We run a town's education workshop and lend programmable floor robot kits to primary schools. Pupils build the robot, program it and draw with it; we keep the fleet running and pay for repairs.

1. We need 300 kits a year. Cost matters a great deal: this is a cheap product.
2. Pupils must be able to build it with one simple hand tool from the kit. That tool must not open the battery or release any small part other than fixings.
3. The finished robot, without its pen, must fit a tray compartment 115 mm wide, 115 mm long and 100 mm high, and weigh at most 250 g.
4. It must drive on flat indoor tables, floors and taped-down paper at 45 mm/s or more, and turn on the spot.
5. After calibration, a programmed 500 mm line should come out within 10 mm and a right angle within 3 degrees.
6. It must carry a felt pen of up to 20 g, with a barrel of 8 to 11.5 mm. A turn on the spot must draw a sharp corner, not an arc.
7. Pupils must be able to enter forward, back, left, right, confirm and cancel on the robot itself and read a small colour display. Block programs also come from school computers, by cable or by radio.
8. Extra sensors must connect with the schools' jumper leads, which fit 2.54 mm pins.
9. It must run for one hour on a charge, and recharge overnight from a USB-C lead at 5 V and 0.5 A.
10. It must survive a hand pressing down on the top edge of its controls with 100 N, a 50 N knock from the front low on the nose, and a 20 N sideways squeeze at the top.
11. We must be able to replace any broken part on its own, without buying a large batch.

Processes and suppliers are open.

---

**The pen fixes the layout**

A turn on the spot draws a sharp corner only if the pen stands midway between two driven wheels. So the middle of the axle belongs to the pen, and everything else goes round it. Two wheels and one free support in front make three contacts, which always stand firm on a table.

Tyres of 69 mm put the axle 34.5 mm up, leaving room under it for motors. With the tyres 96 mm apart, the robot is 101.6 mm wide over its shaft ends. The front support sits 58.7 mm ahead of the axle. The deck has its top at axle height and leans 5 degrees nose down, which shortens the front support by 58.7 × sin 5° = 5 mm. The pen guide is tilted back, so the pen stands plumb.

The controls need about 80 × 60 mm. A flat board ahead of the pen would fit the tray, but it would cover the battery and bury the motor plugs. I stand the board at 60 degrees to the deck. It faces the child, and its back stays open for plugging in. A separate front panel would add a piece and protect the electronics better. I accept the bare board for its cost.

**Driving without feedback**

Small DC gearmotors would be faster, but they need encoders and a control loop to meet the line and angle targets. Geared steppers count their own steps. The 28BYJ-48 has 32 steps and a 63.68:1 gearbox. A half step therefore moves the tyre 217 / (2 × 32 × 63.68) = 0.053 mm. At 90 degrees a second it rolls 54 mm/s.

The robot with its pen weighs about 0.27 kg, or 2.6 N. I allow 0.14 N for rolling, 0.15 N to reach full speed in 0.1 s and 0.3 N for a dragging pen. That is 0.3 N per tyre, or about 10 mN m. At low speed the motor is rated at 29 mN m, which pulls 0.84 N per tyre. Less is left at full speed, about 1,020 half steps a second, and that needs a test. The output shaft and its boss also carry the wheel, so no other bearing is needed.

The wheel presses onto the shaft's flats. Its seat has clearance, and eight short ribs, 2.7 mm apart on flats of 3 mm, crush to take up print error. The tyre is a 59 × 3.5 mm nitrile ring stretched about 5% onto a 62 mm groove floor.

In front, a swivelling castor would swing round at each reversal and push the robot off its heading. A 12 mm steel ball in a hollow post has no trail. It goes in from above, and a closed lip of 11.4 mm keeps it there. It bears on a spigot that hangs from the deck.

**A frame that children can bolt together**

A one-piece shell would leave pupils little to build, and one cracked corner would scrap it. I use a deck between two side plates. Two ties hold them together, each made of three 25 mm aluminium hexagon standoffs. The ties lie 35 mm apart, the pitch of the motor's ears. One M3 × 8 screw thus clamps ear, plate and tie end together, with 8 − 0.8 − 2.5 = 4.7 mm of thread engaged. The middle standoff is pressed into a hexagonal eye under the deck, which stops it turning while the outer ones are screwed on by hand.

Each plate is a 2.5 mm loop with two lugs that hold nuts for the board. The board's pin headers drop between the lugs with 0.2 mm to spare, so the board finds its place before the screws go in.

At 300 kits a year, eight moulds can't be paid back. I print all eight plastic designs in filament, which also lets the workshop make one spare at a time. I choose PETG over PLA because the motors warm their seats, and because hubs and pen fingers stay under strain. Printing asks each piece for one flat face: the deck's top, the plates' and wheels' outer faces, the cell cover's roof.

Three printed fingers, 0.9 mm thick, centre the pen. An 11.5 mm pen lifts each by 1.85 mm. The root stress is about 1.5 × 2000 × 0.9 × 1.85 / 22.5² = 10 MPa. The fingers print upright, so this acts across the layers. A tube round them stops them before they bend much further.

**Hands and knocks**

The 100 N press lands 38 mm ahead of the axle, and the ball touches 56 mm ahead. So 68 N goes to the ball and 16 N to each wheel. About 91 N acts along the board. Four screws at 200 N each hold 4 × 200 × 0.2 = 160 N by friction. If the front tabs take the whole reaction, the deck sees 34 N × 25 mm = 850 N mm at a counterbored hole, about 21 MPa. That runs along the layers, where PETG bears roughly twice as much, but the notch at the hole can itself double the stress.

The 50 N knock bends the spigot's root: 50 × 18.5 / 178 mm³ = 5 MPa.

**Power and leads**

A protected 3.7 V, 1,200 mAh cell holds 4.4 Wh. At 3.3 W that lasts 1.35 h, and at the highest draw of 1.1 A it lasts 1.09 h. A step-up converter feeds the motors and a regulator feeds the logic. Neither is drawn yet, nor are the charger and the motor drivers. USB supplies 0.2 A for charging and 0.3 A for the logic, and never the motors.

The board carries six command buttons, a 1.44 inch colour screen, a radio module, an infrared receiver and four 12-pin headers. The USB socket looks out through a notch in one plate, and the power switch through the other. Each motor's five wires pass under its can, rise through a slot in the deck and end in a keyed plug. A printed clip gathers both leads ahead of the pen.

**Building and repairing**

The ball, post and cell are fitted before the kit is packed. Their cross-recessed screws don't take the pupils' hexagon key. A floor shuts the deck's windows under the cell, and a cover encloses it.

Pupils press in the ties and snap nuts into the plates. They add one plate and motor, turn the frame over and add the other. Tyres and wheels follow. They plug in the cell with the board still in the hand, screw the board down, then plug in the motors and clip the leads.

The wheel's openings let the key reach the motor screws, so a motor comes out with its wheel on. Its screws also hold the plate, which then hangs on its tabs and the board.

**Against the brief**

- Volume and cost: no moulds are needed for 300 a year; not costed, and a priced parts list is due before release.
- One tool, battery and ball shut to it: met. Standoffs, nuts and wheels go in by hand.
- Size: met, 102 × 101 × 90 mm in a space of 115 × 115 × 100 mm.
- Mass: not shown, as the sum of 246 g against 250 g rests partly on guessed weights. Printed solid, the drawn parts add up to about 240 g. Some 1.9 m of wire at 2 g a metre adds 4 g, and solder and the board's small chips about 2 g, which makes 246 g. The six standoffs are aluminium for this reason: in brass they would weigh 30 g instead of 30 × 2.7 / 8.5 = 10 g, and the whole 266 g. Their threads wear sooner. The program's 225 g is an estimate for prints three quarters full, 246 − 79 / 4 = 226 g. Solid prints leave only 4 g under the limit, so a finished robot is to be weighed. If it is over, the prints need less filling and the load sums must be redone.
- Speed: 54 mm/s by the sum above, and 65 degrees a second on the spot; to be tested under load, as a stepper's torque falls with speed.
- Line and angle: to be tested. Without encoders, the robot can't notice a slipping tyre.
- Pen: the range fits and the pen stands on the turning centre. Corner sharpness is to be tested, with thin pens as the weak spot. A bare 8 mm barrel has 2 mm of play each side in the deck's hole, and a finger yields 1 mm to about 0.16 N, so the 0.3 N drag that I allow can move the tip by 3 mm or more. That is no sharp corner, so no thin pen goes out without a printed sleeve, a push fit on its barrel, that brings it up to 11.5 mm. The sleeve is 40 mm long and ends 7 mm above the paper, so both the hole and the fingers hold it. On pens over 10 mm its wall would be thinner than 0.75 mm, and turns of tape at the hole and the fingers take its place. At 11.5 mm the hole leaves 0.25 mm each side and the tube stops a finger's corners after another 0.25 mm. The fingers touch 24.5 mm down and the paper lies 34.5 mm down, so the tip can still move (0.25 + 0.25) × 34.5 / 24.5 − 0.25 = 0.45 mm toward a finger, and about twice that between two: corners must be tried with sleeved, taped and thick pens alike. The sleeve adds a loose piece for each size of pen. It reaches down to where the cap sits, so it comes off before the pen is capped, and the lower turns of tape are peeled off and renewed. Like the pen, it isn't drawn.
- Controls and display: met, with six command buttons and a 1.44 inch colour screen. The radio module has no USB of its own, so programs by cable reach it through a USB-to-serial chip beside the socket, on the board's back. Radio range is to be tested, as the up button lies over one end of the antenna.
- Sensor pins: met, at 2.54 mm pitch.
- One hour: 1.09 h by the sum with a new cell at the highest draw, but a cell emptied that fast gives less than its rating, so a timed discharge must settle it. A cell that has lost a tenth of its capacity falls just short at that draw: it must be changed sooner, or a larger one chosen.
- Overnight charge: met, 1.2 Ah / 0.2 A = 6 h plus the final taper.
- 100 N and 50 N: the knock's 5 MPa is low even across the layers. The press isn't shown to be safe: unless a finer sum clears the notch, the hole must move or the deck be thicker there. Friction holds the board only while each screw keeps 91 / (4 × 0.2) = 114 N. Both loads are to be tested, with the ball's dent in the spigot and the slackening of screws on plastic.
- 20 N squeeze: the side plate's peak is the weak spot, estimated at 0.6 of the print's strength; to be tested.
- Single spares: met for the printed pieces and the catalogue parts. The board is made to order, so a single one is not costed, and its screen and buttons need a soldering iron. For the board this need stays open until a maker has priced small lots.

Two joints of the cell's socket come out on the board's face. Left bare, they would have only the cell's protection circuit to guard them against a short. That isn't enough within a child's reach: the maker covers both with a drop of insulating epoxy, 0.8 mm thick over the pins' ends, which has to be scraped off to change the socket. The same pins stand bare again where they bend behind the socket, on the board's back, and pupils hold the board with the cell plugged in. They need a second drop there, between the socket's feet and 0.8 mm thick over the bends. It isn't drawn yet, and no kit may go out without it.

design.py (build123d, millimetres) builds the pieces and their assembly, and ends with product, the parts list, where each made piece names the folder of its shop programs. Its other words: bodies: what moves as one, the first standing still; joins: how the copies of a body hold; joints: a tree, each at 0 in the pose drawn; stops: copies that meet at the end of a range; couples: gears, screws, belts and cables; rolls: how it runs on the floor; cables: drawn only; order: each copy with the way it comes from, and how far; show: about six seconds of the product at work; along: threaded on before the wire is fixed; yearly: how many are made in a year; spec: the ratings, loads, sizes and flows of such a product; drives: what moves each axis; tools: tool points with their payload. Part 1 of 2:

FILE: design.py
"""Citilab Edulab ED1, a two-wheeled classroom robot whose face is its circuit board.

The chassis frame has its origin in the middle of the axle, on the deck's top: x to the robot's left, -y forward.
On the board, u runs to the right, v up the slope and w out of the face.
"""
import math

from build123d import *


# Wheels
TYRE_D, TYRE_CORD = 69, 3.5
RIM_D, RIM_W, RIM_DEPTH, WEB = 64, 4.8, 3, 2.6
OPENING_D, OPENING_CIRCLE, OPENINGS = 20, 35, 4
HUB_D, HUB_L = 10, 5.6
GUSSET_W, GUSSET_H, GUSSET_REACH = 3, 2.8, 22
HUB_PLAY, HUB_GRIP, RIB_R, RIB_PITCH = 0.2, 0.3, 0.6, 2.2  # the shaft's flats crush eight short ribs, at a push of about 55 N
RIB_L, RIB_RAMP, RIB_LEVELS = 0.6, 0.6, (1.1, 4.1)
WHEEL_TURN = 12
AXLE_Z = TYRE_D / 2

# Geared stepper 28BYJ-48: z along the shaft from the ears' seat, y from the can's centre to the shaft
CAN_D, CAN_L, CAN_WALL, COVER_T = 28, 19, 0.6, 0.8
EAR_PITCH, EAR_W, EAR_HOLE = 35, 7, 4.2
SHAFT_OFFSET, SHAFT_D, SHAFT_L, FLATS, FLATS_L = 8, 5, 10, 3, 6
BOSS_D, BOSS_H = 9, 1.5
CAP_W, CAP_L, CAP_REACH, CAP_WALL, LEAD_Z = 14.6, 16.6, 17, 0.8, -2.4
POLE_T, COIL_L, CLAWS, STATOR_BORE, ROTOR_D = 0.6, 3.4, 8, 10, 9.4
GEAR_PLATE_T, PIN_D, PIN_BORE, END_PLAY = 0.8, 1, 1.05, 0.05
MESHES = [(0.25, 9, 32), (0.3, 11, 22), (0.32, 9, 26), (0.3, 10, 31)]  # module, pinion, wheel, from the rotor on
OUTPUT_FACE, OUTPUT_Z, GEAR_GAP = 5, -5.3, 0.2  # the last mesh carries the wheel's torque, and has the widest teeth
SHIFT, BACKLASH = 0.35, 0.05
FIRST_PIN_ANGLE, THIRD_PIN_ANGLE = -41, -28  # from the rotor and from the shaft
CAN_BACK = COVER_T - CAN_L
STATOR_Z = CAN_BACK + CAN_WALL
PHASE_L = COIL_L + 2 * POLE_T
GEAR_FLOOR = STATOR_Z + 2 * PHASE_L + GEAR_PLATE_T
CAN_BORE = CAN_D - 2 * CAN_WALL

# Two ties cross the frame, each of hexagon standoffs screwed together
STANDOFFS, STANDOFF_AF, STANDOFF_L = 3, 5.5, 25
STUD_L, TAPPED_L = 8, 10

# Chassis
DECK_W, DECK_T, DECK_FRONT, DECK_REAR = STANDOFFS * STANDOFF_L, 5, -59, 30
WINDOW_X, WINDOW_Y = (9, 30.5), (-44, -19.5)
LEAD_SLOT_X, LEAD_SLOT_Y, SADDLE_X, SADDLE_MOUTH = 14.5, (-6, 12.1), 21.3, 24.2
SEAT_D = CAN_D + 0.4
PEN_D = 12
PEN_GUARD_D, PEN_GUARD_BORE, PEN_GUARD_L, PEN_WINDOW = 20.8, 18, 26.4, (12, 10)
FINGERS, FINGER_ANGLE, FINGER_W, FINGER_T = 3, 48, 5, 0.9  # they centre pens of 8 to 11.5, at 10 MPa for the thickest
FINGER_ROOT, FINGER_L, FINGER_GAP = 2, 25.6, 0.6
PEN_GRIP_D, FINGER_RAMP, FINGER_LAND, FINGER_TIP, FINGER_TAPER = 7.8, 3.8, 0.6, 0.8, 0.6
M3_HOLE, LEAD_IN, PLAY = 3.3, 0.3, 0.2
TAPPING_D, TAPPING_L, TAPPING_PILOT, TAPPING_SINK = 2.9, 13, 2.4, (6, 2.6)  # screws of the post and the cell's cover
EYE_D, EYE_L, EYE_RIB_L, EYE_GRIP, TIE_ROOM = 10.2, 18, 3, 0.2, 6.8
POST_Y, POST_D, NOSE_D, POST_L = -58.7, 15.6, 16.6, 26.2
BALL_D, BALL_PLAY, BALL_CATCH = 12, 0.2, 0.3
POST_BORE = BALL_D + 2 * BALL_PLAY
POST_SCREW_Z, POST_SCREW_ANGLE, POST_KEY = -11.2, 45, (2, 1.6)
STUB_AT, STUB_D, STUB_H = (30, -55.8), 6, 2
TABS_Y, TAB_SIZE, TAB_PLAY = (-54.5, 18), (6, 2.2, 2.4), 0.2
LEAN = 5  # the deck leans nose down
BALL_Z = -(AXLE_Z - BALL_D / 2 + POST_Y * math.sin(math.radians(LEAN))) / math.cos(math.radians(LEAN))

# Side plates, in the chassis' y and z
PLATE_T, PLATE_TOP, PLATE_BOTTOM, TOE_Y = 2.5, 57, -15, -64.5
PEAK_Y, BACK_ANGLE, TAIL_Z, HEEL_Y = -7, 52, 0.5, 18
RIM, BACK_RIM, TOP_RIM, SILL_Z, ARCH_R, ARCH_BLEND = 9, 8, 8.5, -3.5, 23, 7
NOTCH_W, NOTCH_DEPTH, BULGE_W, BULGE = 13, 3.8, 18, 1.5
LUG_END, LUG_DEPTH, LUG_H, NUT_SEAT = 4.5, 7, 7, 2.2
NUT_AF, NUT_SLOT, NUT_MOUTH, NUB_AT = 5.7, 2.6, 5.3, 2.1  # for ISO 4032 M3
PLATE_X = DECK_W / 2 + PLATE_T
WHEEL_Z = COVER_T + SHAFT_L - FLATS_L + HUB_L

# Board
BOARD_W, BOARD_H, BOARD_T, BOARD_R = 80, 60, 1.6, 5
BOARD_AT, SLOPE = (-48.5, 30), 60
SCREW_GRID, SPARE_GRID, BOARD_HOLE = (70, 50), (52, 36), 3.2
SCREEN_W, SCREEN_H, SCREEN_T, SCREEN_RIM, SCREEN_LEDGE, BACKLIGHT_T = 29.6, 34.6, 2.5, 0.9, 3.8, 1.1
SCREEN_RELIEF = (24, 0.5)
TAIL_W, TAIL_T, TAIL_L = 22, 0.15, 8
KEY_U, KEY_V, LOWER_KEY_V = 20.5, 23.5, -11.5
BUTTONS = {"up": (0, KEY_V, 90), "down": (0, -KEY_V, 90), "left": (-KEY_U, 0, 90), "right": (KEY_U, 0, 90),
           "ok": (-KEY_U, LOWER_KEY_V, 0), "cancel": (KEY_U, LOWER_KEY_V, 0)}
BUTTON_W, BUTTON_H, BUTTON_TOP, PLUNGER_D, SHELL_T, LEG_PITCH, LEG_SPAN, LEG_T = 6, 1.8, 3.6, 3, 0.2, 4, 7.8, 0.25
SMALL_BUTTONS = {"reset": (34, 4.4, 90), "program": (34, -4.4, 90)}
SMALL_L, SMALL_W, SMALL_H, SMALL_TOP = 4, 3, 1.5, 2.5
STROKE = 0.3
RECEIVER_AT, RECEIVER_SIZE = (-8, 25.5), (6.8, 3, 3)
PITCH, HEADER_GRID, PIN_W, PIN_HOLE = 2.54, (64, 27.6), 0.64, 1
HEADER_COLUMNS, HEADER_ROWS, PIN_TAIL = 3, 4, 1.2
HEADER_T, HEADER_PIN_L = 2.5, 6
SPARE_ROW_AT = (21.5, -25)
XH_PITCH, MOTOR_SOCKET_AT, CELL_SOCKET_AT = 2.5, (21.5, 25), (-8.2, -25)
XH_H, XH_FLOOR, XH_WALL, XH_NEAR, XH_FAR, XH_MATED, XH_GRIP = 7, 1.8, 0.8, 2.35, 3.4, 9.8, 0.06  # JST XH
XH_BEND, XH_FOOT = 2.2, (1.2, 2.2, 4.5)  # of the side-entry socket
JOINT_DROP = (6.5, 4, 2)  # epoxy over the cell socket's joints
USB_AT, USB_W, USB_H, USB_L, USB_LEG_U, USB_LEG_V = (-35.3, 0), 8.94, 3.16, 10, 2.7, 4.32  # USB-C receptacle
USB_WALL, USB_SLOT = 0.3, (1.6, 0.6)
USB_CHIP_AT, USB_CHIP_SIZE = (-25, 0), (4, 4, 0.85)  # CP2102N in QFN24
SWITCH_AT, SWITCH_SIZE, SWITCH_THROW = (37.6, 0), (6.7, 2.6, 1.5), 1.5  # PCM12
SWITCH_PEG_PITCH, SWITCH_PEG_HOLE, SWITCH_TABS = 3, 0.9, (2.2, 7.3)
MODULE_AT, MODULE_W, MODULE_L, ANTENNA_L = (4, 17.2), 18, 25.5, 6.2  # ESP32-WROOM-32

# Cell and leads
CELL_SIZE, CELL_AT, TAPE_SIZE = (40, 30, 10), (6.5, -32), (38, 24, 0.8)
PROTECTION_L, PROTECTION_W, PROTECTION_H = 2, 24, 6  # the protection board on the end of the 103040 can
CELL_FLOOR_T, CELL_KEY_H, CELL_WALL, CELL_SWELL = 1, 1.2, 1.2, 0.6
COVER_SCREW_X, COVER_SCREWS_Y, COVER_BOSS_D, PARTS_ROOM = 12.5, (-50.4, -11), 6.6, 4.2
CELL_LEAD_Y, CELL_LEAD_Z = -40, 6
CELL_Z = CELL_FLOOR_T + TAPE_SIZE[2]
CELL_END = (CELL_AT[0] - CELL_SIZE[0] / 2, CELL_AT[1])
COVER_SCREWS = [(COVER_SCREW_X, y) for y in COVER_SCREWS_Y]
WIRE_D, WIRE_COLOURS = 1.1, ["#23308c", "#f08ca8", "#c01c1c", "#e06a14", "#d8b428"]
PLUG_WAYS = [0, 1, 4, 3, 2]  # the plug's way for each wire: red, the common, is the last
CLIP_Y, CLIP_Z, CLIP_EYE, CLIP_WALL, CLIP_GRIP, CLIP_L = -7.5, 33.5, (4, 7.6), 1.2, 6, 4.8
BUNDLE_D, SLEEVE_D, SLEEVE_L = 3.2, 3.9, 8

UP = (Align.CENTER, Align.CENTER, Align.MIN)
DOWN = (Align.CENTER, Align.CENTER, Align.MAX)
SIDES = {"right": -1, "left": 1}


def polar(r, angle, about=(0, 0)):
    return about[0] + r * math.cos(math.radians(angle)), about[1] + r * math.sin(math.radians(angle))


def corners(grid):
    return [(su * grid[0] / 2, sv * grid[1] / 2) for sv in (1, -1) for su in (-1, 1)]


def row(count, pitch):
    return [(k - (count - 1) / 2) * pitch for k in range(count)]


def on_slope(v, w):
    """The chassis' y and z of a place on the board."""
    return polar(w, SLOPE + 90, polar(v, SLOPE, BOARD_AT))


def slope_y(z, w):
    """Where the plane w, parallel to the board's face, passes the height z."""
    y0, z0 = on_slope(0, w)
    return y0 + (z - z0) / math.tan(math.radians(SLOPE))


def back_y(z, inset=0):
    """Where the side plate's sloping back, or a line inside it, passes the height z."""
    return PEAK_Y + (PLATE_TOP - z) / math.tan(math.radians(BACK_ANGLE)) - inset / math.sin(math.radians(BACK_ANGLE))


def nearest(vertices, point):
    return vertices.sort_by_distance((*point, 0))[0]


# ---------------------------------------------------------------- printed pieces

POST_SCREW = Location((0, 0, POST_SCREW_Z), (0, 0, POST_SCREW_ANGLE)) * Plane.YZ.offset(POST_D / 2).location  # its head's seat, from the post's axis


def deck_windows(play=0):
    with BuildSketch() as windows:
        with Locations([(s * sum(WINDOW_X) / 2, sum(WINDOW_Y) / 2) for s in (-1, 1)]):
            RectangleRounded(WINDOW_X[1] - WINDOW_X[0] - 2 * play, WINDOW_Y[1] - WINDOW_Y[0] - 2 * play, 2 - play)
    return windows.sketch


def crush_rib(length):
    """A rib along z with a ramp at each end."""
    with BuildPart() as rib:
        with BuildSketch(Plane.XZ):
            Polygon((0, -length / 2 - RIB_RAMP), (RIB_R / 2, -length / 2 - RIB_RAMP), (RIB_R, -length / 2), (RIB_R, length / 2),
                    (RIB_R / 2, length / 2 + RIB_RAMP), (0, length / 2 + RIB_RAMP), align=None)
        revolve(axis=Axis.Z)
    return rib.part


def pen_finger():
    """A spring finger's side view. Its nose has a long ramp for the pen going in, and a short one for the pen coming out.

    The nose is solid, and its back tapers so that it lies along the tube's wall at full lift.
    """
    bore, nose, land = (PEN_D + PLAY) / 2, PEN_GRIP_D / 2, FINGER_TIP + FINGER_LAND - FINGER_L
    back = bore + FINGER_T
    with BuildSketch(Plane.XZ) as finger:
        Polygon((bore, -FINGER_ROOT), (bore, land + FINGER_RAMP), (nose, land), (nose, land - FINGER_LAND), (nose + FINGER_TIP, -FINGER_L),
                (back - FINGER_TAPER, -FINGER_L), (back, land + FINGER_RAMP - 0.6),
                (back, -FINGER_ROOT - 0.8), (back + 0.8, -FINGER_ROOT), align=None)
    return finger.sketch


def make_chassis():
    with BuildPart() as chassis:
        with BuildSketch():
            with Locations((0, (DECK_FRONT + DECK_REAR) / 2)):
                RectangleRounded(DECK_W, DECK_REAR - DECK_FRONT, 1)
            with Locations((0, POST_Y)):
                Circle(NOSE_D / 2)
            add(deck_windows(), mode=Mode.SUBTRACT)
        extrude(amount=-DECK_T)
        chamfer(chassis.faces().sort_by(Axis.Z)[-1].edges(), 0.5)
        # An eye hangs the deck on each tie. Its hexagon keys the middle standoff, and the outer ones turn in a groove
        ties = [(y, -SHAFT_OFFSET) for y in row(2, EAR_PITCH)]
        with Locations(Plane.YZ):
            with Locations(ties):
                Cylinder(TIE_ROOM / 2, DECK_W, mode=Mode.SUBTRACT)
        with BuildSketch(Plane.YZ):
            with Locations(ties):
                Circle(EYE_D / 2)
                Rectangle(EYE_D, SHAFT_OFFSET - 1, align=(Align.CENTER, Align.MIN))
                RegularPolygon((STANDOFF_AF + PLAY) / 2, 6, major_radius=False, mode=Mode.SUBTRACT)
        extrude(amount=EYE_L / 2, both=True)
        with Locations(Plane.YZ):
            with Locations(ties):
                with Locations((0, 0, EYE_L / 2)):
                    Cone(STANDOFF_AF / 2, TIE_ROOM / 2, 0.6, align=DOWN, mode=Mode.SUBTRACT)
                with PolarLocations((STANDOFF_AF - EYE_GRIP) / 2 + RIB_R, 3, start_angle=30):
                    add(crush_rib(EYE_RIB_L))
        for s in SIDES.values():
            # Sockets for the side plate's tabs
            side = Plane.YZ.offset(s * DECK_W / 2)
            with BuildSketch(side):
                with Locations([(y, -DECK_T / 2) for y in TABS_Y]):
                    Rectangle(TAB_SIZE[0] + 2 * TAB_PLAY, TAB_SIZE[1] + 2 * TAB_PLAY)
            extrude(amount=-s * (TAB_SIZE[2] + 0.4), mode=Mode.SUBTRACT)
            # A short stud under the front edge
            with Locations((s * STUB_AT[0], STUB_AT[1], -DECK_T)):
                Cylinder(STUB_D / 2, STUB_H, align=DOWN)
            # Saddle for the motor's can, and the slot for its lead
            with BuildSketch(side):
                with Locations((0, -SHAFT_OFFSET)):
                    Circle(SEAT_D / 2)
                Rectangle(SADDLE_MOUTH, DECK_T)
            extrude(amount=-s * (DECK_W / 2 - SADDLE_X), mode=Mode.SUBTRACT)
            with Locations((s * (LEAD_SLOT_X + SADDLE_X) / 2, sum(LEAD_SLOT_Y) / 2)):
                Box(SADDLE_X - LEAD_SLOT_X, LEAD_SLOT_Y[1] - LEAD_SLOT_Y[0], DECK_T, align=DOWN, mode=Mode.SUBTRACT)
        # Pen guide: it stands plumb, so that the pen's tip lies on the line between the tyres' contacts.
        # A tube shields its fingers and stops them before they are overbent, with a window between two of them to see the pen by
        plumb = Rot(-LEAN, 0, 0)
        with BuildSketch(Plane(plumb).offset(-DECK_T / 2)):
            Circle(PEN_GUARD_D / 2)
            Circle(PEN_GUARD_BORE / 2, mode=Mode.SUBTRACT)
        extrude(amount=DECK_T / 2 - PEN_GUARD_L)
        with Locations(plumb * Location((0, 0, -PEN_GUARD_L), FINGER_ANGLE + 180)):
            Box(PEN_GUARD_D, *PEN_WINDOW, align=(Align.MIN, Align.CENTER, Align.MIN), mode=Mode.SUBTRACT)
        with Locations(plumb):
            Cylinder(PEN_D / 2, 3 * DECK_T, mode=Mode.SUBTRACT)
        chamfer(chassis.faces().sort_by(Axis.Z)[-1].inner_wires().sort_by_distance((0, 0, 0))[0].edges(), 0.5)
        # Each finger springs from the floor of a pocket in the deck
        for k in range(FINGERS):
            place = plumb * Rot(0, 0, FINGER_ANGLE + 360 / FINGERS * k)
            with Locations(place * Pos(0, 0, -FINGER_ROOT)):
                Box(PEN_D / 2 + FINGER_T + 1.2, FINGER_W + 2 * FINGER_GAP, DECK_T, align=(Align.MIN, Align.CENTER, Align.MAX), mode=Mode.SUBTRACT)
            extrude(place * pen_finger(), amount=FINGER_W / 2, both=True)
        # A spigot carries the post, and the ball bears on its end. A key clocks the post's screw hole
        with Locations((0, POST_Y, -DECK_T)):
            Cylinder((POST_BORE - PLAY) / 2, -DECK_T - BALL_Z - BALL_D / 2, align=DOWN)
            chamfer(chassis.edges().filter_by(GeomType.CIRCLE).sort_by_distance((0, POST_Y, BALL_Z))[0], 0.5)
            Box(POST_KEY[0], POST_D / 2, POST_KEY[1], align=(Align.CENTER, Align.MIN, Align.MAX))
        with Locations(Pos(0, POST_Y) * POST_SCREW):
            Hole(TAPPING_PILOT / 2, depth=POST_D)
        # The cell cover's screws go in from below
        with Locations([Location((x, y, -DECK_T), (180, 0, 0)) for x, y in COVER_SCREWS]):
            CounterBoreHole(M3_HOLE / 2, TAPPING_SINK[0] / 2, TAPPING_SINK[1], depth=DECK_T)
    return chassis.part


def make_post():
    """The ball goes in at the top, and cannot pass the closed lip at the foot."""
    bore, lip, outside = POST_BORE / 2, BALL_D / 2 - BALL_CATCH, POST_D / 2
    with BuildPart() as post:
        with Locations((0, 0, -DECK_T)):
            Cylinder(outside, POST_L - DECK_T, align=DOWN)
        chamfer(post.edges().sort_by(Axis.Z)[0], 0.6)
        # A flat seat for the screw's head
        with Locations(POST_SCREW):
            Cylinder(TAPPING_SINK[0] / 2, outside - bore, align=DOWN)
            Hole((TAPPING_D + PLAY) / 2, depth=outside)
        with BuildSketch(Plane.XZ):
            Polygon((0, -DECK_T), (0, -POST_L), (lip, -POST_L), (lip, 0.4 - POST_L), (bore, BALL_Z - 1),
                    (bore, -DECK_T - LEAD_IN), (bore + LEAD_IN, -DECK_T), align=None)
        revolve(axis=Axis.Z, mode=Mode.SUBTRACT)
        with Locations((0, 0, -DECK_T)):
            Box(POST_KEY[0] + 2 * PLAY, POST_D, POST_KEY[1] + PLAY, align=(Align.CENTER, Align.MIN, Align.MAX), mode=Mode.SUBTRACT)
    return post.part


def make_cell_floor():
    """It shuts the deck's windows under the cell, and two pads locate it in them."""
    with BuildPart() as floor:
        with BuildSketch() as outline:
            with Locations(CELL_AT):
                RectangleRounded(*CELL_SIZE[:2], 0.5)
        with BuildSketch():
            with Locations(CELL_END):
                RectangleRounded(2 * PROTECTION_L, PROTECTION_W, 0.5)
        extrude(amount=CELL_FLOOR_T)
        with BuildSketch():
            add(deck_windows(PLAY))
            add(outline.sketch, mode=Mode.INTERSECT)
        extrude(amount=-CELL_KEY_H)
        chamfer(floor.edges().group_by(Axis.Z)[0], LEAD_IN)
    return floor.part


def make_cell_cover():
    """A hood over the cell and its floor, with a bay for the protection board and a boss for a screw before and behind."""
    length, width, height = CELL_SIZE[0] + 2 * PLAY, CELL_SIZE[1] + 2 * PLAY, CELL_Z + CELL_SIZE[2] + CELL_SWELL
    bay_l, bay_w = PROTECTION_L + PLAY, PROTECTION_W + 2 * PLAY
    with BuildPart() as cover:
        with BuildSketch():
            with Locations(CELL_AT):
                RectangleRounded(length + 2 * CELL_WALL, width + 2 * CELL_WALL, CELL_WALL)
            with Locations(CELL_END):
                RectangleRounded(2 * (bay_l + CELL_WALL), bay_w + 2 * CELL_WALL, CELL_WALL)
            with Locations((COVER_SCREW_X, sum(COVER_SCREWS_Y) / 2)):
                SlotCenterToCenter(COVER_SCREWS_Y[1] - COVER_SCREWS_Y[0], COVER_BOSS_D, rotation=90)
        extrude(amount=height + CELL_WALL)
        chamfer(cover.edges().group_by(Axis.Z)[-1], 0.5)
        # The front boss slopes with the board, to clear the parts on its back
        split(bisect_by=Plane((0, *on_slope(0, -BOARD_T - PARTS_ROOM)), z_dir=(0, *polar(1, SLOPE + 90))), keep=Keep.BOTTOM)
        with Locations(CELL_AT):
            Box(length, width, height, align=UP, mode=Mode.SUBTRACT)
        with Locations(CELL_END):
            Box(2 * bay_l, bay_w, height, align=UP, mode=Mode.SUBTRACT)
        chamfer(cover.faces().sort_by(Axis.Z)[0].inner_wires()[0].edges(), LEAD_IN)
        with Locations([Location((x, y, 0), (180, 0, 0)) for x, y in COVER_SCREWS]):
            CounterSinkHole(TAPPING_PILOT / 2, M3_HOLE / 2, depth=TAPPING_L - DECK_T + TAPPING_SINK[1] + 0.4, counter_sink_angle=90)
        # The lead's two wires leave one above the other through a slit
        with Locations((CELL_END[0] - bay_l, CELL_LEAD_Y)):
            Box(3 * CELL_WALL, WIRE_D + PLAY, CELL_LEAD_Z + WIRE_D + PLAY, align=UP, mode=Mode.SUBTRACT)
    return cover.part


def make_right_side_plate():
    """Drawn in the chassis' y and z, on its outer face."""
    front, can = -BOARD_T, (0, -SHAFT_OFFSET)
    toe_z = on_slope(0, front)[1] + (TOE_Y - on_slope(0, front)[0]) * math.tan(math.radians(SLOPE))
    lintel = PLATE_TOP - TOP_RIM
    outline = [((PEAK_Y, PLATE_TOP), 6), ((slope_y(PLATE_TOP, front), PLATE_TOP), 7), ((TOE_Y, toe_z), 4),
               ((TOE_Y, PLATE_BOTTOM), 8), ((HEEL_Y, PLATE_BOTTOM), 6), ((back_y(TAIL_Z), TAIL_Z), 7)]
    window = [((back_y(lintel, BACK_RIM), lintel), 3), ((slope_y(lintel, front - RIM), lintel), 5),
              ((slope_y(SILL_Z, front - RIM), SILL_Z), 4.5), ((back_y(SILL_Z, BACK_RIM), SILL_Z), 1.5)]
    with BuildSketch() as opening:
        Polygon(*[p for p, _ in window], align=None)
        for p, r in window:
            fillet(nearest(opening.vertices(), p), r)
        with Locations(can):
            Circle(ARCH_R, mode=Mode.SUBTRACT)
        fillet(nearest(opening.vertices(), (-ARCH_R, SILL_Z)), ARCH_BLEND)
        with Locations(Location(on_slope(0, front - RIM), SLOPE + 180)):
            Trapezoid(BULGE_W + 2 * BULGE, BULGE, 45, align=(Align.CENTER, Align.MIN), mode=Mode.SUBTRACT)
    with BuildPart() as plate:
        with BuildSketch() as side:
            Polygon(*[p for p, _ in outline], align=None)
            for p, r in outline:
                fillet(nearest(side.vertices(), p), r)
            add(opening.sketch, mode=Mode.SUBTRACT)
            with Locations(can):
                Circle(SEAT_D / 2, mode=Mode.SUBTRACT)
                with GridLocations(EAR_PITCH, 0, 2, 1):
                    Circle(M3_HOLE / 2, mode=Mode.SUBTRACT)
            # Notch for the USB plug, or the power switch
            with Locations(Location(on_slope(0, front), SLOPE)):
                RectangleRounded(NOTCH_W, 2 * NOTCH_DEPTH, 1.5, mode=Mode.SUBTRACT)
            heel = math.sqrt((SEAT_D / 2) ** 2 - (PLATE_BOTTOM + SHAFT_OFFSET) ** 2)
            fillet([nearest(side.vertices(), (y, PLATE_BOTTOM)) for y in (-heel, heel)], 0.8)
        extrude(amount=PLATE_T)
        chamfer(plate.faces().sort_by(Axis.Z)[0].edges(), LEAD_IN)
        # Two lugs take the board's screws. The board's headers go between them and hold it on the slope
        inner, outer = (HEADER_GRID[1] + HEADER_ROWS * PITCH) / 2 + PLAY, SCREW_GRID[1] / 2 + LUG_END
        for s in (-1, 1):
            with BuildSketch(Plane.XY.offset(PLATE_T)):
                with Locations(Location(on_slope(s * (inner + outer) / 2, front - LUG_DEPTH / 2), SLOPE)):
                    RectangleRounded(outer - inner, LUG_DEPTH, 0.8)
            extrude(amount=LUG_H)
            seat = Plane((*on_slope(s * SCREW_GRID[1] / 2, front), PLATE_X - SCREW_GRID[0] / 2), x_dir=(0, 0, 1), z_dir=(*polar(1, SLOPE - 90), 0))
            with BuildSketch(seat):
                Circle(M3_HOLE / 2)
            extrude(amount=LUG_DEPTH, mode=Mode.SUBTRACT)
            # The nut is pushed down its slot past two nubs, which keep it in line with the screw
            with BuildSketch(seat.offset(NUT_SEAT)):
                RegularPolygon(NUT_AF / 2, 6, major_radius=False)
                Rectangle(LUG_H, NUT_AF, align=(Align.MIN, Align.CENTER))
                with Locations([(NUB_AT, y) for y in row(2, NUT_MOUTH + 2 * RIB_R)]):
                    Circle(RIB_R, mode=Mode.SUBTRACT)
                with Locations((LUG_H + PLATE_T - PLATE_X + SCREW_GRID[0] / 2, 0)):
                    Trapezoid(NUT_AF + 2 * LEAD_IN, LEAD_IN, 45, rotation=90, align=(Align.CENTER, Align.MIN))
            extrude(amount=NUT_SLOT, mode=Mode.SUBTRACT)
        # Two tabs locate the plate on the deck
        for y in TABS_Y:
            with Locations((y, -DECK_T / 2, PLATE_T)):
                Box(*TAB_SIZE, align=UP)
            chamfer(plate.faces().sort_by_distance((y, -DECK_T / 2, PLATE_T + TAB_SIZE[2]))[0].edges(), 0.4)
    return plate.part


def make_left_side_plate():
    with BuildPart() as plate:
        add(make_right_side_plate())
        mirror(about=Plane.XY, mode=Mode.REPLACE)
    return plate.part


def make_wheel():
    """Its outer face is z = 0. The groove's flanks lie at 45 degrees and touch the tyre."""
    rim, floor, mid = RIM_D / 2, TYRE_D / 2 - TYRE_CORD, RIM_W / 2
    flat = TYRE_CORD / 2 * math.tan(math.radians(22.5))
    mouth = flat + rim - floor
    with BuildPart() as wheel:
        with BuildSketch(Plane.XZ):
            Polygon((0, 0), (rim - 0.3, 0), (rim, 0.3), (rim, mid - mouth), (floor, mid - flat), (floor, mid + flat), (rim, mid + mouth),
                    (rim, RIM_W), (rim - RIM_DEPTH, RIM_W), (rim - RIM_DEPTH - 1, WEB), (HUB_D / 2 + 1, WEB), (HUB_D / 2, WEB + 1),
                    (HUB_D / 2, HUB_L), (0, HUB_L), align=None)
        revolve(axis=Axis.Z)
        with Locations(Plane.YX):
            with PolarLocations(OPENING_CIRCLE / 2, OPENINGS):
                CounterSinkHole(OPENING_D / 2 - 0.3, OPENING_D / 2 + 0.2, counter_sink_angle=90)
        # A gusset behind each spoke
        for k in range(OPENINGS):
            with BuildSketch(Plane.XZ.rotated((0, 0, 360 / OPENINGS * (k + 0.5)))):
                Polygon((HUB_D / 2 - 0.5, WEB), (GUSSET_REACH, WEB), (HUB_D / 2 - 0.5, WEB + GUSSET_H), align=None)
            extrude(amount=GUSSET_W / 2, both=True)
        # Seat for the 28BYJ-48's flatted shaft
        with BuildSketch():
            Circle((SHAFT_D + HUB_PLAY) / 2)
            Rectangle(2 * SHAFT_D, FLATS + HUB_PLAY, mode=Mode.INTERSECT)
        extrude(amount=HUB_L, mode=Mode.SUBTRACT)
        chamfer(wheel.faces().sort_by(Axis.Z)[-1].inner_wires()[0].edges(), 0.4)
        # At each end of the seat, four ribs grip the flats and two centre the round sides
        with Locations([(0, 0, z) for z in RIB_LEVELS]):
            with Locations(corners((RIB_PITCH, FLATS - HUB_GRIP + 2 * RIB_R)) + [(x, 0) for x in row(2, SHAFT_D + 2 * RIB_R)]):
                add(crush_rib(RIB_L))
    return wheel.part


def make_cable_clip():
    """An eye for both motor leads, with a grip above it."""
    width, height = CLIP_EYE
    with BuildPart() as clip:
        with BuildSketch():
            with Locations((0, (CLIP_GRIP - CLIP_WALL) / 2)):
                RectangleRounded(width + 2 * CLIP_WALL, height + CLIP_WALL + CLIP_GRIP, 1.8)
            RectangleRounded(width, height, 1, mode=Mode.SUBTRACT)
            # The wires are slipped in one by one through this gap
            with Locations((0, -height / 2)):
                Rectangle(WIRE_D - 0.1, 3 * CLIP_WALL, mode=Mode.SUBTRACT)
        extrude(amount=CLIP_L)
    return clip.part


# ---------------------------------------------------------------- board

HEADER_PINS = [(u + du, v + dv) for u, v in corners(HEADER_GRID) for dv in row(HEADER_ROWS, PITCH) for du in row(HEADER_COLUMNS, PITCH)]
SPARE_PINS = [(s * SPARE_ROW_AT[0] + du, SPARE_ROW_AT[1]) for s in (-1, 1) for du in row(5, PITCH)]
MOTOR_PINS = [(s * MOTOR_SOCKET_AT[0] + du, MOTOR_SOCKET_AT[1]) for s in (-1, 1) for du in row(5, XH_PITCH)]
CELL_PINS = [(CELL_SOCKET_AT[0] + du, CELL_SOCKET_AT[1]) for du in row(2, XH_PITCH)]
USB_LEGS = corners((2 * USB_LEG_U, 2 * USB_LEG_V))


def make_main_board():
    with BuildPart() as board:
        with BuildSketch():
            RectangleRounded(BOARD_W, BOARD_H, BOARD_R)
            with Locations(corners(SCREW_GRID) + corners(SPARE_GRID)):
                Circle(BOARD_HOLE / 2, mode=Mode.SUBTRACT)
            with Locations(HEADER_PINS + SPARE_PINS + MOTOR_PINS + CELL_PINS):
                Circle(PIN_HOLE / 2, mode=Mode.SUBTRACT)
            with Locations(USB_AT):
                with Locations(USB_LEGS):
                    SlotOverall(*USB_SLOT, mode=Mode.SUBTRACT)
            with Locations(SWITCH_AT):
                with GridLocations(0, SWITCH_PEG_PITCH, 1, 2):
                    Circle(SWITCH_PEG_HOLE / 2, mode=Mode.SUBTRACT)
        extrude(amount=BOARD_T)
    return board.part


# ---------------------------------------------------------------- bought: tyre and hardware

def make_tyre():
    with BuildPart() as tyre:
        Torus((TYRE_D - TYRE_CORD) / 2, TYRE_CORD / 2)
    return tyre.part


def make_ball():
    with BuildPart() as ball:
        Sphere(BALL_D / 2)
    return ball.part


def make_standoff(stud=True):
    """M3, with a stud toward +z, or tapped at both ends."""
    with BuildPart() as standoff:
        with BuildSketch():
            RegularPolygon(STANDOFF_AF / 2, 6, major_radius=False)
        extrude(amount=STANDOFF_L)
        with BuildSketch(Plane.XZ):
            face = STANDOFF_AF / 2 - 0.05
            Polygon((0, 0), (face, 0), (face + 0.6, 0.35), (face + 0.6, STANDOFF_L - 0.35), (face, STANDOFF_L), (0, STANDOFF_L), align=None)
        revolve(axis=Axis.Z, mode=Mode.INTERSECT)
        with Locations((0, 0, STANDOFF_L)):
            if stud:
                Cylinder(1.5, STUD_L, align=UP)
                chamfer(standoff.edges().sort_by(Axis.Z)[-1], 0.35)
            else:
                Hole(1.5, depth=TAPPED_L)
        Cylinder(1.5, TAPPED_L, align=UP, mode=Mode.SUBTRACT)
    return standoff.part


def make_nut():
    """ISO 4032 M3."""
    with BuildPart() as nut:
        with BuildSketch():
            RegularPolygon(2.75, 6, major_radius=False)
        extrude(amount=2.4)
        with BuildSketch(Plane.XZ):
            Polygon((0, 0), (2.7, 0), (3.3, 0.35), (3.3, 2.05), (2.7, 2.4), (0, 2.4), align=None)
        revolve(axis=Axis.Z, mode=Mode.INTERSECT)
        Hole(1.5)
    return nut.part


def make_screw():
    """ISO 4762 M3 x 8."""
    with BuildPart() as screw:
        Cylinder(2.75, 3, align=UP)
        fillet(screw.edges().sort_by(Axis.Z)[-1], 0.3)
        Cylinder(1.5, 8, align=DOWN)
        chamfer(screw.edges().sort_by(Axis.Z)[0], 0.35)
        with BuildSketch(Plane.XY.offset(3)):
            RegularPolygon(1.25, 6, major_radius=False)
        extrude(amount=-1.65, mode=Mode.SUBTRACT)
    return screw.part


def make_tapping_screw():
    """Pan head with a cross recess."""
    with BuildPart() as screw:
        with BuildSketch(Plane.XZ):
            Polygon((0, -TAPPING_L), (0.3, -TAPPING_L), (TAPPING_D / 2, 2.3 - TAPPING_L), (TAPPING_D / 2, 0), (2.75, 0), (2.75, 1.4), (1.8, 2.4), (0, 2.4), align=None)
        revolve(axis=Axis.Z)
        with BuildSketch(Plane.XY.offset(2.4)):
            Rectangle(3, 0.7)
            Rectangle(0.7, 3)
        extrude(amount=-1.4, mode=Mode.SUBTRACT)
    return screw.part


# ---------------------------------------------------------------- bought: the geared stepper

def gear_axes():
    """Rotor, first, second and third gear, and output shaft."""
    a, b, c, d = (m * (pinion + wheel) / 2 for m, pinion, wheel in MESHES)
    shaft = (0, SHAFT_OFFSET)
    first, third = polar(a, FIRST_PIN_ANGLE), polar(d, THIRD_PIN_ANGLE, shaft)
    span = math.dist(first, third)
    return [(0, 0), first, polar(b, bearing(first, third) - math.degrees(math.acos((b * b + span * span - c * c) / (2 * b * span))), first), third, shaft]


def bearing(a, b):
    return math.degrees(math.atan2(b[1] - a[1], b[0] - a[0]))


def gear_turns():
    """How far each of them is turned, so that every tooth stands in a gap."""
    turns = [WHEEL_TURN]
    for k in (3, 2, 1, 0):
        _, pinion, wheel = MESHES[k]
        line = bearing(GEAR_AXES[k + 1], GEAR_AXES[k])
        turns.insert(0, (line + 180 + ((line - turns[0]) * wheel - 180) / pinion) % (360 / pinion))
    return turns


GEAR_AXES = gear_axes()
GEAR_TURNS = gear_turns()


def involute_teeth(module, teeth, shift):
    pitch, pressure = module * teeth / 2, math.radians(20)
    base, root, tip = pitch * math.cos(pressure), pitch - (1.25 - shift) * module, pitch + (0.95 + shift) * module
    unwound = lambda r: math.tan(math.acos(min(base / r, 1))) - math.acos(min(base / r, 1))
    thick = module * (math.pi / 2 + 2 * shift * math.tan(pressure)) - BACKLASH / 2
    half = lambda r: math.degrees(thick / 2 / pitch + unwound(pitch) - unwound(r))
    foot = max(base, root + 0.02)
    flank = (foot, (foot + tip) / 2, tip)
    with BuildSketch() as tooth:
        with BuildLine():
            for side in (-1, 1):
                ThreePointArc(*[polar(r, side * half(r)) for r in flank])
            Line(polar(tip, -half(tip)), polar(tip, half(tip)))
            Polyline(polar(foot, -half(foot)), (0, 0), polar(foot, half(foot)))
        make_face()
    with BuildSketch() as gear:
        Circle(root)
        with PolarLocations(0, teeth):
            add(tooth.sketch)
    return gear.sketch


def pinion_teeth(mesh):
    return involute_teeth(MESHES[mesh][0], MESHES[mesh][1], SHIFT)


def wheel_teeth(mesh):
    return involute_teeth(MESHES[mesh][0], MESHES[mesh][2], -SHIFT)


def make_motor_can():
    with BuildPart() as can:
        with BuildSketch(Plane.XZ) as wall:
            Polygon((0, CAN_BACK), (CAN_D / 2, CAN_BACK), (CAN_D / 2, COVER_T), (CAN_BORE / 2, COVER_T), (CAN_BORE / 2, STATOR_Z),
                    (1.2, STATOR_Z), (1.2, STATOR_Z + 0.3), (PIN_D / 2, STATOR_Z + 0.3), (PIN_D / 2, -1), (0, -1), align=None)
            fillet(nearest(wall.vertices(), (CAN_D / 2, CAN_BACK)), 1)
        revolve(axis=Axis.Z)
        # Tabs of the rim, crimped over the cover
        with Locations((0, 0, COVER_T)):
            with PolarLocations(CAN_D / 2 - 0.6, 4, start_angle=45):
                with GridLocations(0, 3, 1, 2):
                    Box(0.8, 1.4, 0.4, align=UP)
        Box(2 * CAN_D, EAR_W, COVER_T, align=UP, mode=Mode.SUBTRACT)
        with Locations((0, -CAN_D / 2, STATOR_Z + PHASE_L)):
            Box(10, 4, 2 * COIL_L, mode=Mode.SUBTRACT)
    return can.part


def make_motor_cover():
    with BuildPart() as cover:
        with BuildSketch():
            Circle(CAN_BORE / 2)
            SlotCenterToCenter(EAR_PITCH, EAR_W)
            with GridLocations(EAR_PITCH, 0, 2, 1):
                Circle(EAR_HOLE / 2, mode=Mode.SUBTRACT)
            with Locations(GEAR_AXES[1:4]):
                Circle(PIN_D / 2, mode=Mode.SUBTRACT)
        extrude(amount=COVER_T)
        # The boss is the output shaft's plain bearing
        with Locations((0, SHAFT_OFFSET, COVER_T)):
            Cylinder(BOSS_D / 2, BOSS_H, align=UP)
            Hole(SHAFT_D / 2 + 0.02)
    return cover.part


def claw_outlines(root, sense, turn):
    """A ring of claws that point up or down from the height root, turned by a share of their pitch."""
    with BuildSketch(Plane.YZ.offset(STATOR_BORE / 2)) as claw:
        with Locations(Location((0, root), 90 - 90 * sense)):
            Polygon((-1, 0), (1, 0), (0.4, COIL_L - 0.3), (-0.4, COIL_L - 0.3), align=None)
    return [Rot(0, 0, 360 / CLAWS * (k + turn)) * claw.sketch for k in range(CLAWS)]


def make_motor_pole_plate():
    with BuildPart() as pole:
        Cylinder(CAN_BORE / 2, POLE_T, align=UP)
        Hole(STATOR_BORE / 2)
        for claw in claw_outlines(POLE_T, 1, 0):
            extrude(claw, amount=POLE_T)
    return pole.part


def make_motor_middle_yoke():
    """Two pole plates back to back, their claws a quarter of a pitch apart."""
    with BuildPart() as yoke:
        Cylinder(CAN_BORE / 2, 2 * POLE_T)
        Hole(STATOR_BORE / 2)
        for claw in [*claw_outlines(-POLE_T, -1, 0.5), *claw_outlines(POLE_T, 1, 0.25)]:
            extrude(claw, amount=POLE_T)
    return yoke.part


def make_motor_coil():
    """A centre-tapped winding on its bobbin."""
    bore, cheek, copper = STATOR_BORE / 2 + POLE_T + 0.15, CAN_BORE / 2 - 0.4, CAN_BORE / 2 - 1.6
    with BuildPart() as coil:
        with BuildSketch(Plane.XZ):
            Polygon((bore, 0), (cheek, 0), (cheek, 0.4), (copper, 0.4), (copper, COIL_L - 0.4), (cheek, COIL_L - 0.4), (cheek, COIL_L), (bore, COIL_L), align=None)
        revolve(axis=Axis.Z)
    return coil.part


def make_motor_gear_plate():
    with BuildPart() as plate:
        with Locations((0, 0, GEAR_FLOOR)):
            Cylinder(CAN_BORE / 2, GEAR_PLATE_T, align=DOWN)
            Hole(2.5)
            with Locations(GEAR_AXES[1:4]):
                Cylinder(PIN_D / 2, COVER_T - GEAR_FLOOR - 0.2, align=UP)
            with Locations(GEAR_AXES[4]):
                Cylinder(PIN_D / 2, 4, align=UP)
    return plate.part


def make_motor_rotor():
    low, high = STATOR_Z + 0.3 + END_PLAY, GEAR_FLOOR - GEAR_PLATE_T - 0.2
    with BuildPart() as rotor:
        with Locations((0, 0, low)):
            Cylinder(ROTOR_D / 2, high - low, align=UP)
        extrude(Pos(0, 0, high) * pinion_teeth(0), amount=-1.8 - high, dir=(0, 0, 1))
        Hole(PIN_BORE / 2)
    return rotor.part


def make_motor_gear(stage):
    """A double gear: the wheel of one mesh and the pinion of the next."""
    low = GEAR_FLOOR + END_PLAY
    under, over = OUTPUT_Z - GEAR_GAP, OUTPUT_Z + OUTPUT_FACE + GEAR_GAP / 2
    wheel, pinion, hub = {1: ((-3.2, -2), (-5.2, -3.2), -END_PLAY), 2: ((-5.1, -3.3), (low, -5.1), -3.3),
                          3: ((GEAR_FLOOR + GEAR_GAP, under), (under, over), -END_PLAY)}[stage]
    with BuildPart() as gear:
        with Locations((0, 0, low)):
            Cylinder(1, hub - low, align=UP)
        for teeth, (z0, z1) in ((wheel_teeth(stage - 1), wheel), (pinion_teeth(stage), pinion)):
            extrude(Pos(0, 0, z0) * teeth, amount=z1 - z0, dir=(0, 0, 1))
        Hole(PIN_BORE / 2)
    return gear.part


def shaft_flats():
    with BuildSketch() as flats:
        Circle(SHAFT_D / 2)
        Rectangle(2 * SHAFT_D, FLATS, mode=Mode.INTERSECT)
    return flats.sketch


def make_motor_output_gear():
    low = GEAR_FLOOR + END_PLAY
    with BuildPart() as gear:
        extrude(Pos(0, 0, OUTPUT_Z) * wheel_teeth(3), amount=OUTPUT_FACE, dir=(0, 0, 1))
        with Locations((0, 0, -END_PLAY)):
            Cylinder(3.5, 1, align=DOWN)
            Cylinder(1.5, -END_PLAY - low, align=DOWN)
        extrude(shaft_flats(), amount=2.6, dir=(0, 0, -1), mode=Mode.SUBTRACT)
        with Locations((0, 0, low)):
            Cylinder(PIN_BORE / 2, 4.2, align=UP, mode=Mode.SUBTRACT)
    return gear.part


def make_motor_shaft():
    end = COVER_T + SHAFT_L
    with BuildPart() as shaft:
        with BuildSketch(Plane.XZ):
            Polygon((0, -2.6), (SHAFT_D / 2, -2.6), (SHAFT_D / 2, end - 0.3), (SHAFT_D / 2 - 0.3, end), (0.8, end), (0.2, end - 0.5), (0, end - 0.5), align=None)
        revolve(axis=Axis.Z)
        # Flats for the wheel at one end, and for the output gear at the other
        with Locations([(0, y, z) for y in row(2, FLATS + SHAFT_D) for z in (end, -FLATS_L)]):
            Box(SHAFT_D, SHAFT_D, 2 * FLATS_L, mode=Mode.SUBTRACT)
    return shaft.part


def make_motor_cap():
    mid = CAN_BACK + 1 + CAP_L / 2
    with BuildPart() as cap:
        with Locations((0, -CAP_REACH, mid)):
            Box(CAP_W, 7, CAP_L, align=(Align.CENTER, Align.MIN, Align.CENTER))
            fillet(cap.edges().group_by(Axis.Y)[0], 0.5)
            with Locations((0, 3.2, 0)):
                Box(CAP_W + 1.6, 4, CAP_L, align=(Align.CENTER, Align.MIN, Align.CENTER))
            with Locations((0, CAP_WALL, 0)):
                Box(CAP_W - 2 * CAP_WALL, 7, CAP_L - 2 * CAP_WALL, align=(Align.CENTER, Align.MIN, Align.CENTER), mode=Mode.SUBTRACT)
        Cylinder(CAN_D / 2, 2 * CAN_L, mode=Mode.SUBTRACT)
        with Locations((0, -CAP_REACH, LEAD_Z)):
            Box(5 * WIRE_D + 0.9, 3 * CAP_WALL, WIRE_D + 0.5, mode=Mode.SUBTRACT)
    return cap.part


def make_motor_terminal_board():
    with BuildPart() as board:
        with Locations((0, -CAN_D / 2 - 0.5, CAN_BACK + 1 + CAP_L / 2)):
            Box(CAP_W - 2 * CAP_WALL, 0.8, CAP_L - 2 * CAP_WALL)
    return board.part


# ---------------------------------------------------------------- bought: parts on the board's face

def make_screen_frame():
    with BuildPart() as frame:
        Box(SCREEN_W, SCREEN_H, SCREEN_T, align=UP)
        with Locations((0, 0, BACKLIGHT_T)):
            Box(SCREEN_W - 2 * SCREEN_RIM, SCREEN_H - 2 * SCREEN_RIM, SCREEN_T, align=UP, mode=Mode.SUBTRACT)
            with Locations((0, SCREEN_H / 2)):
                Box(9.5, 2 * SCREEN_RIM, SCREEN_T, align=UP, mode=Mode.SUBTRACT)
        # The long sides are lower between the corners
        with Locations((0, 0, SCREEN_T)):
            Box(SCREEN_W, *SCREEN_RELIEF, align=DOWN, mode=Mode.SUBTRACT)
        # The tail turns round the lower edge and runs back under the frame
        with Locations((0, -SCREEN_H / 2)):
            Box(TAIL_W, 2 * SCREEN_RIM, SCREEN_T, align=UP, mode=Mode.SUBTRACT)
            Box(TAIL_W, 2 * TAIL_L, TAIL_T, align=UP, mode=Mode.SUBTRACT)
    return frame.part


def make_screen_glass():
    with BuildPart() as glass:
        with Locations((0, 0, BACKLIGHT_T)):
            Box(SCREEN_W - 2 * SCREEN_RIM, SCREEN_H - 2 * SCREEN_RIM, SCREEN_T - BACKLIGHT_T, align=UP)
            with Locations((0, SCREEN_H / 2 - SCREEN_RIM)):
                Box(9.5, 1.8, 1.1, align=UP)
        with Locations((0, -SCREEN_H / 2, SCREEN_T)):
            Box(SCREEN_W, 2 * SCREEN_LEDGE, 0.6, align=DOWN, mode=Mode.SUBTRACT)
    return glass.part


def make_screen_tail():
    edge, ledge = -SCREEN_H / 2, SCREEN_T - 0.6
    with BuildPart() as tail:
        with BuildSketch(Plane.YZ) as loop:
            with Locations((edge, 0)):
                Rectangle(TAIL_L, ledge + TAIL_T, align=Align.MIN)
            fillet(loop.vertices().group_by(Axis.X)[0], 0.8)
            with Locations((edge + TAIL_T, TAIL_T)):
                RectangleRounded(2 * TAIL_L, ledge - TAIL_T, 0.8 - TAIL_T, align=Align.MIN, mode=Mode.SUBTRACT)
            with Locations((edge + SCREEN_LEDGE - 0.3, BACKLIGHT_T)):
                Rectangle(TAIL_L, SCREEN_T, align=Align.MIN, mode=Mode.SUBTRACT)
        extrude(amount=TAIL_W / 2, both=True)
    return tail.part


def make_screen_tab():
    """The pull tab of the protective film."""
    with BuildPart() as tab:
        with BuildSketch(Plane.XY.offset(SCREEN_T)):
            with Locations((SCREEN_W / 2 + 0.7, 11)):
                RectangleRounded(4.6, 10, 0.6)
        extrude(amount=0.15)
    return tab.part


def make_button_base():
    with BuildPart() as base:
        Box(BUTTON_W - 2 * SHELL_T, BUTTON_W, BUTTON_H, align=UP)
        with Locations((0, 0, BUTTON_H)):
            Hole(PLUNGER_D / 2 + 0.6, depth=0.5 + STROKE)
        with GridLocations(0, LEG_PITCH, 1, 2):
            Box(LEG_SPAN, 0.7, LEG_T, align=UP, mode=Mode.SUBTRACT)
    return base.part


def make_button_contacts():
    """One of a button's two contact strips, with a foot at each end."""
    with BuildPart() as strip:
        Box(LEG_SPAN, 0.7, LEG_T, align=UP)
    return strip.part


def make_button_shell():
    with BuildPart() as shell:
        with Locations((0, 0, BUTTON_H)):
            Box(BUTTON_W, BUTTON_W, SHELL_T, align=UP)
            fillet(shell.edges().filter_by(Axis.Z), 0.8)
            Cone(2.7, 2.1, 0.6, align=UP)
            with GridLocations(BUTTON_W - SHELL_T, 0, 2, 1):
                Box(SHELL_T, 2.6, 1.1, align=DOWN)
        Hole(PLUNGER_D / 2 + 0.05)
    return shell.part


def make_button_plunger():
    with BuildPart() as plunger:
        with Locations((0, 0, BUTTON_H)):
            Cylinder(PLUNGER_D / 2, BUTTON_TOP - BUTTON_H, align=UP)
            fillet(plunger.edges().sort_by(Axis.Z)[-1], 0.5)
            Cylinder(PLUNGER_D / 2 + 0.55, 0.5, align=DOWN)
    return plunger.part


def make_small_button_base():
    with BuildPart() as base:
        Box(SMALL_L, SMALL_W, SMALL_H, align=UP)
        Box(SMALL_L + 1.2, 1.4, LEG_T, align=UP)
        with BuildSketch(Plane.XY.offset(SMALL_H)):
            SlotOverall(3.3, 2.5)
        extrude(amount=-0.4 - STROKE, mode=Mode.SUBTRACT)
    return base.part


def make_small_button_shell():
    with BuildPart() as shell:
        with BuildSketch(Plane.XY.offset(SMALL_H)):
            RectangleRounded(SMALL_L, SMALL_W, 0.4)
            SlotOverall(2.7, 1.9, mode=Mode.SUBTRACT)
        extrude(amount=SHELL_T)
    return shell.part

def make_small_button_plunger():
    with BuildPart() as plunger:
        with BuildSketch(Plane.XY.offset(SMALL_H)):
            SlotOverall(2.6, 1.8)
        extrude(amount=SMALL_TOP - SMALL_H)
        fillet(plunger.edges().group_by(Axis.Z)[-1], 0.3)
        with BuildSketch(Plane.XY.offset(SMALL_H)):
            SlotOverall(3.2, 2.4)
        extrude(amount=-0.4)
    return plunger.part


def make_joint_drop():
    """Insulating epoxy over the cell socket's two soldered joints."""
    with BuildPart() as drop:
        Box(*JOINT_DROP, align=UP)
        fillet(drop.edges().group_by(Axis.Z)[-1], 0.6)
        with GridLocations(XH_PITCH, 0, 2, 1):
            Box(PIN_W, PIN_W, PIN_TAIL, align=UP, mode=Mode.SUBTRACT)
    return drop.part


def make_receiver():
    """Infrared receiver with two lenses."""
    length, width, height = RECEIVER_SIZE
    with BuildPart() as receiver:
        Box(length, width, height - 0.8, align=UP)
        with Locations([(u, 0, height - 1.3) for u in row(2, length / 2)]):
            Sphere(1.3)
    return receiver.part


# ---------------------------------------------------------------- bought: parts on the board's back, z away from the board

def make_socket_pin(height=XH_H - 1):
    """A square contact pin whose tail stands out of the board's face."""
    with BuildPart() as pin:
        with Locations((0, 0, height)):
            Box(PIN_W, PIN_W, height + BOARD_T + PIN_TAIL, align=DOWN)
        chamfer(pin.edges().group_by(Axis.Z)[0] + pin.edges().group_by(Axis.Z)[-1], 0.15)
    return pin.part


def make_header():
    """The insulator of a 2.54 mm pin header."""
    with BuildPart() as header:
        with BuildSketch():
            RectangleRounded(HEADER_COLUMNS * PITCH, HEADER_ROWS * PITCH, 0.4)
            with GridLocations(PITCH, PITCH, HEADER_COLUMNS, HEADER_ROWS):
                Rectangle(PIN_W, PIN_W, mode=Mode.SUBTRACT)
        extrude(amount=HEADER_T)
    return header.part


def xh_width(ways):
    return (ways + 1) * XH_PITCH - 0.1


def make_socket(ways):
    """JST XH top-entry socket. Two slots in one wall key the plug."""
    with BuildPart() as socket:
        with Locations((0, (XH_FAR - XH_NEAR) / 2)):
            Box(xh_width(ways), XH_NEAR + XH_FAR, XH_H, align=UP)
            with Locations((0, 0, XH_FLOOR)):
                Box(xh_width(ways) - 2 * XH_WALL, XH_NEAR + XH_FAR - 2 * XH_WALL, XH_H, align=UP, mode=Mode.SUBTRACT)
        with Locations([(u, -XH_NEAR, XH_FLOOR + 1.2) for u in row(2, (ways - 1) * XH_PITCH)]):
            Box(1.2, 2 * XH_WALL, XH_H, align=UP, mode=Mode.SUBTRACT)
        with GridLocations(XH_PITCH, 0, ways, 1):
            Box(PIN_W, PIN_W, XH_H, align=UP, mode=Mode.SUBTRACT)
    return socket.part


def make_cell_socket():
    """JST XH side-entry socket: it lies on its plain wall, with a foot at each side of the bent pins."""
    with BuildPart() as socket:
        add(make_socket(2))
        with Locations([(u, XH_FAR) for u in row(2, xh_width(2) - XH_FOOT[0])]):
            Box(*XH_FOOT, align=(Align.CENTER, Align.MAX, Align.MAX))
    return socket.part


def make_bent_pin():
    with BuildPart() as pin:
        with Locations((0, 0, XH_FAR + PIN_W / 2)):
            Box(PIN_W, PIN_W, XH_FAR + PIN_W / 2 + BOARD_T + PIN_TAIL, align=DOWN)
            Box(PIN_W, XH_BEND + XH_H - 1, PIN_W, align=(Align.CENTER, Align.MIN, Align.MAX))
        fillet(pin.edges().group_by(Axis.Z)[-1].sort_by(Axis.Y)[0], 0.5)
        chamfer(pin.edges().group_by(Axis.Z)[0] + pin.edges().group_by(Axis.Y)[-1], 0.15)
    return pin.part


def make_plug(ways):
    """JST XHP housing, drawn where it sits in its socket."""
    with BuildPart() as plug:
        with Locations((0, (XH_FAR - XH_NEAR) / 2, XH_MATED)):
            Box(xh_width(ways) - 2 * XH_WALL + XH_GRIP, XH_NEAR + XH_FAR - 2 * XH_WALL, XH_MATED - XH_FLOOR, align=DOWN)
            Box(xh_width(ways), XH_NEAR + XH_FAR - 2 * XH_WALL, 0.8, align=DOWN)
        with Locations([(u, XH_WALL - XH_NEAR, XH_MATED) for u in row(2, (ways - 1) * XH_PITCH)]):
            Box(1, 1.4, XH_MATED - XH_FLOOR - 1.5, align=DOWN)
        with GridLocations(XH_PITCH, 0, ways, 1):
            Box(PIN_W, PIN_W, XH_MATED, align=UP, mode=Mode.SUBTRACT)
            with Locations((0, 0, XH_MATED)):
                Box(1.8, 1.8, 3, align=DOWN, mode=Mode.SUBTRACT)
    return plug.part


def make_usb_shell():
    """Its mouth, 8.34 x 2.56 as USB-C asks, opens toward +x."""
    with BuildPart() as shell:
        with BuildSketch(Plane.YZ.offset(-USB_L / 2)):
            with Locations((0, USB_H / 2)):
                SlotOverall(USB_W, USB_H)
        extrude(amount=USB_L)
        with Locations([(u, v, USB_H / 2) for u, v in USB_LEGS]):
            Box(1, USB_WALL, USB_H / 2 + BOARD_T, align=DOWN)
        with BuildSketch(Plane.YZ.offset(-USB_L / 2)):
            with Locations((0, USB_H / 2)):
                SlotOverall(USB_W - 2 * USB_WALL, USB_H - 2 * USB_WALL)
        extrude(amount=USB_L, mode=Mode.SUBTRACT)
        with Locations((2 - USB_L / 2, 0, USB_H)):
            Box(1.2, 3, USB_WALL, align=DOWN, mode=Mode.SUBTRACT)
    return shell.part


def make_usb_tongue():
    with BuildPart() as tongue:
        with BuildSketch(Plane.YZ.offset(-USB_L / 2)):
            with Locations((0, USB_H / 2)):
                SlotOverall(USB_W - 2 * USB_WALL, USB_H - 2 * USB_WALL)
        extrude(amount=USB_L - 6.2)
        with Locations((-0.75, 0, USB_H / 2)):
            Box(USB_L - 1.5, 6.7, 0.7)
        # A lug keys it in a window of the shell
        with Locations((2 - USB_L / 2, 0, USB_H)):
            Box(1.2, 3, USB_WALL, align=DOWN)
    return tongue.part


def make_usb_chip():
    with BuildPart() as chip:
        Box(*USB_CHIP_SIZE, align=UP)
    return chip.part


def make_switch_body():
    length, width, height = SWITCH_SIZE
    with BuildPart() as body:
        Box(width, length, height, align=UP)
        with Locations((0, 0, height / 2)):
            Box(1.4, 3 + SWITCH_THROW, 0.9, mode=Mode.SUBTRACT)
            with Locations((-width / 2, 0)):
                Box(width, 1.4 + SWITCH_THROW, 0.9, mode=Mode.SUBTRACT)
        # Four soldered tabs and two pegs take the thumb's push
        with Locations(corners(SWITCH_TABS)):
            Box(0.4, 0.8, 0.15, align=UP)
        with GridLocations(0, SWITCH_PEG_PITCH, 1, 2):
            Cylinder(SWITCH_PEG_HOLE / 2 - 0.05, 0.6, align=DOWN)
    return body.part


def make_switch_slider():
    with BuildPart() as slider:
        with Locations((0, 0, SWITCH_SIZE[2] / 2)):
            Box(1.3, 3, 0.8)
            Box(3.6, 1.3, 0.8, align=(Align.MAX, Align.CENTER, Align.CENTER))
    return slider.part


def make_module():
    with BuildPart() as module:
        Box(MODULE_W, MODULE_L, 0.8, align=UP)
    return module.part


def make_module_shield():
    with BuildPart() as shield:
        with Locations((0, -ANTENNA_L / 2, 0.8)):
            Box(MODULE_W - 2.2, MODULE_L - ANTENNA_L - 1.7, 2.3, align=UP)
        fillet(shield.edges().group_by(Axis.Z)[-1], 0.3)
    return shield.part


# ---------------------------------------------------------------- bought: cell and sleeves

def make_cell():
    with BuildPart() as cell:
        Box(*CELL_SIZE, align=UP)
        fillet(cell.edges().filter_by(Axis.X), 2.5)
        with Locations((-CELL_SIZE[0] / 2, 0, CELL_SIZE[2] / 2)):
            Box(PROTECTION_L, PROTECTION_W, PROTECTION_H, align=(Align.MAX, Align.CENTER, Align.CENTER))
    return cell.part


def make_cell_tape():
    with BuildPart() as tape:
        Box(*TAPE_SIZE, align=UP)
    return tape.part


def make_sleeve():
    with BuildPart() as sleeve:
        Cylinder(SLEEVE_D / 2, SLEEVE_L)
        Hole(BUNDLE_D / 2)
    return sleeve.part


# ---------------------------------------------------------------- places

CHASSIS = Location((0, 0, AXLE_Z), (LEAN, 0, 0))
POST = CHASSIS * Pos(0, POST_Y)
FACE = CHASSIS * Location((0, *BOARD_AT), (SLOPE, 0, 0))
BOARD = FACE * Pos(0, 0, -BOARD_T)
MOTORS = [CHASSIS * Plane((s * PLATE_X, 0, -SHAFT_OFFSET), x_dir=(0, s, 0), z_dir=(s, 0, 0)).location for s in SIDES.values()]
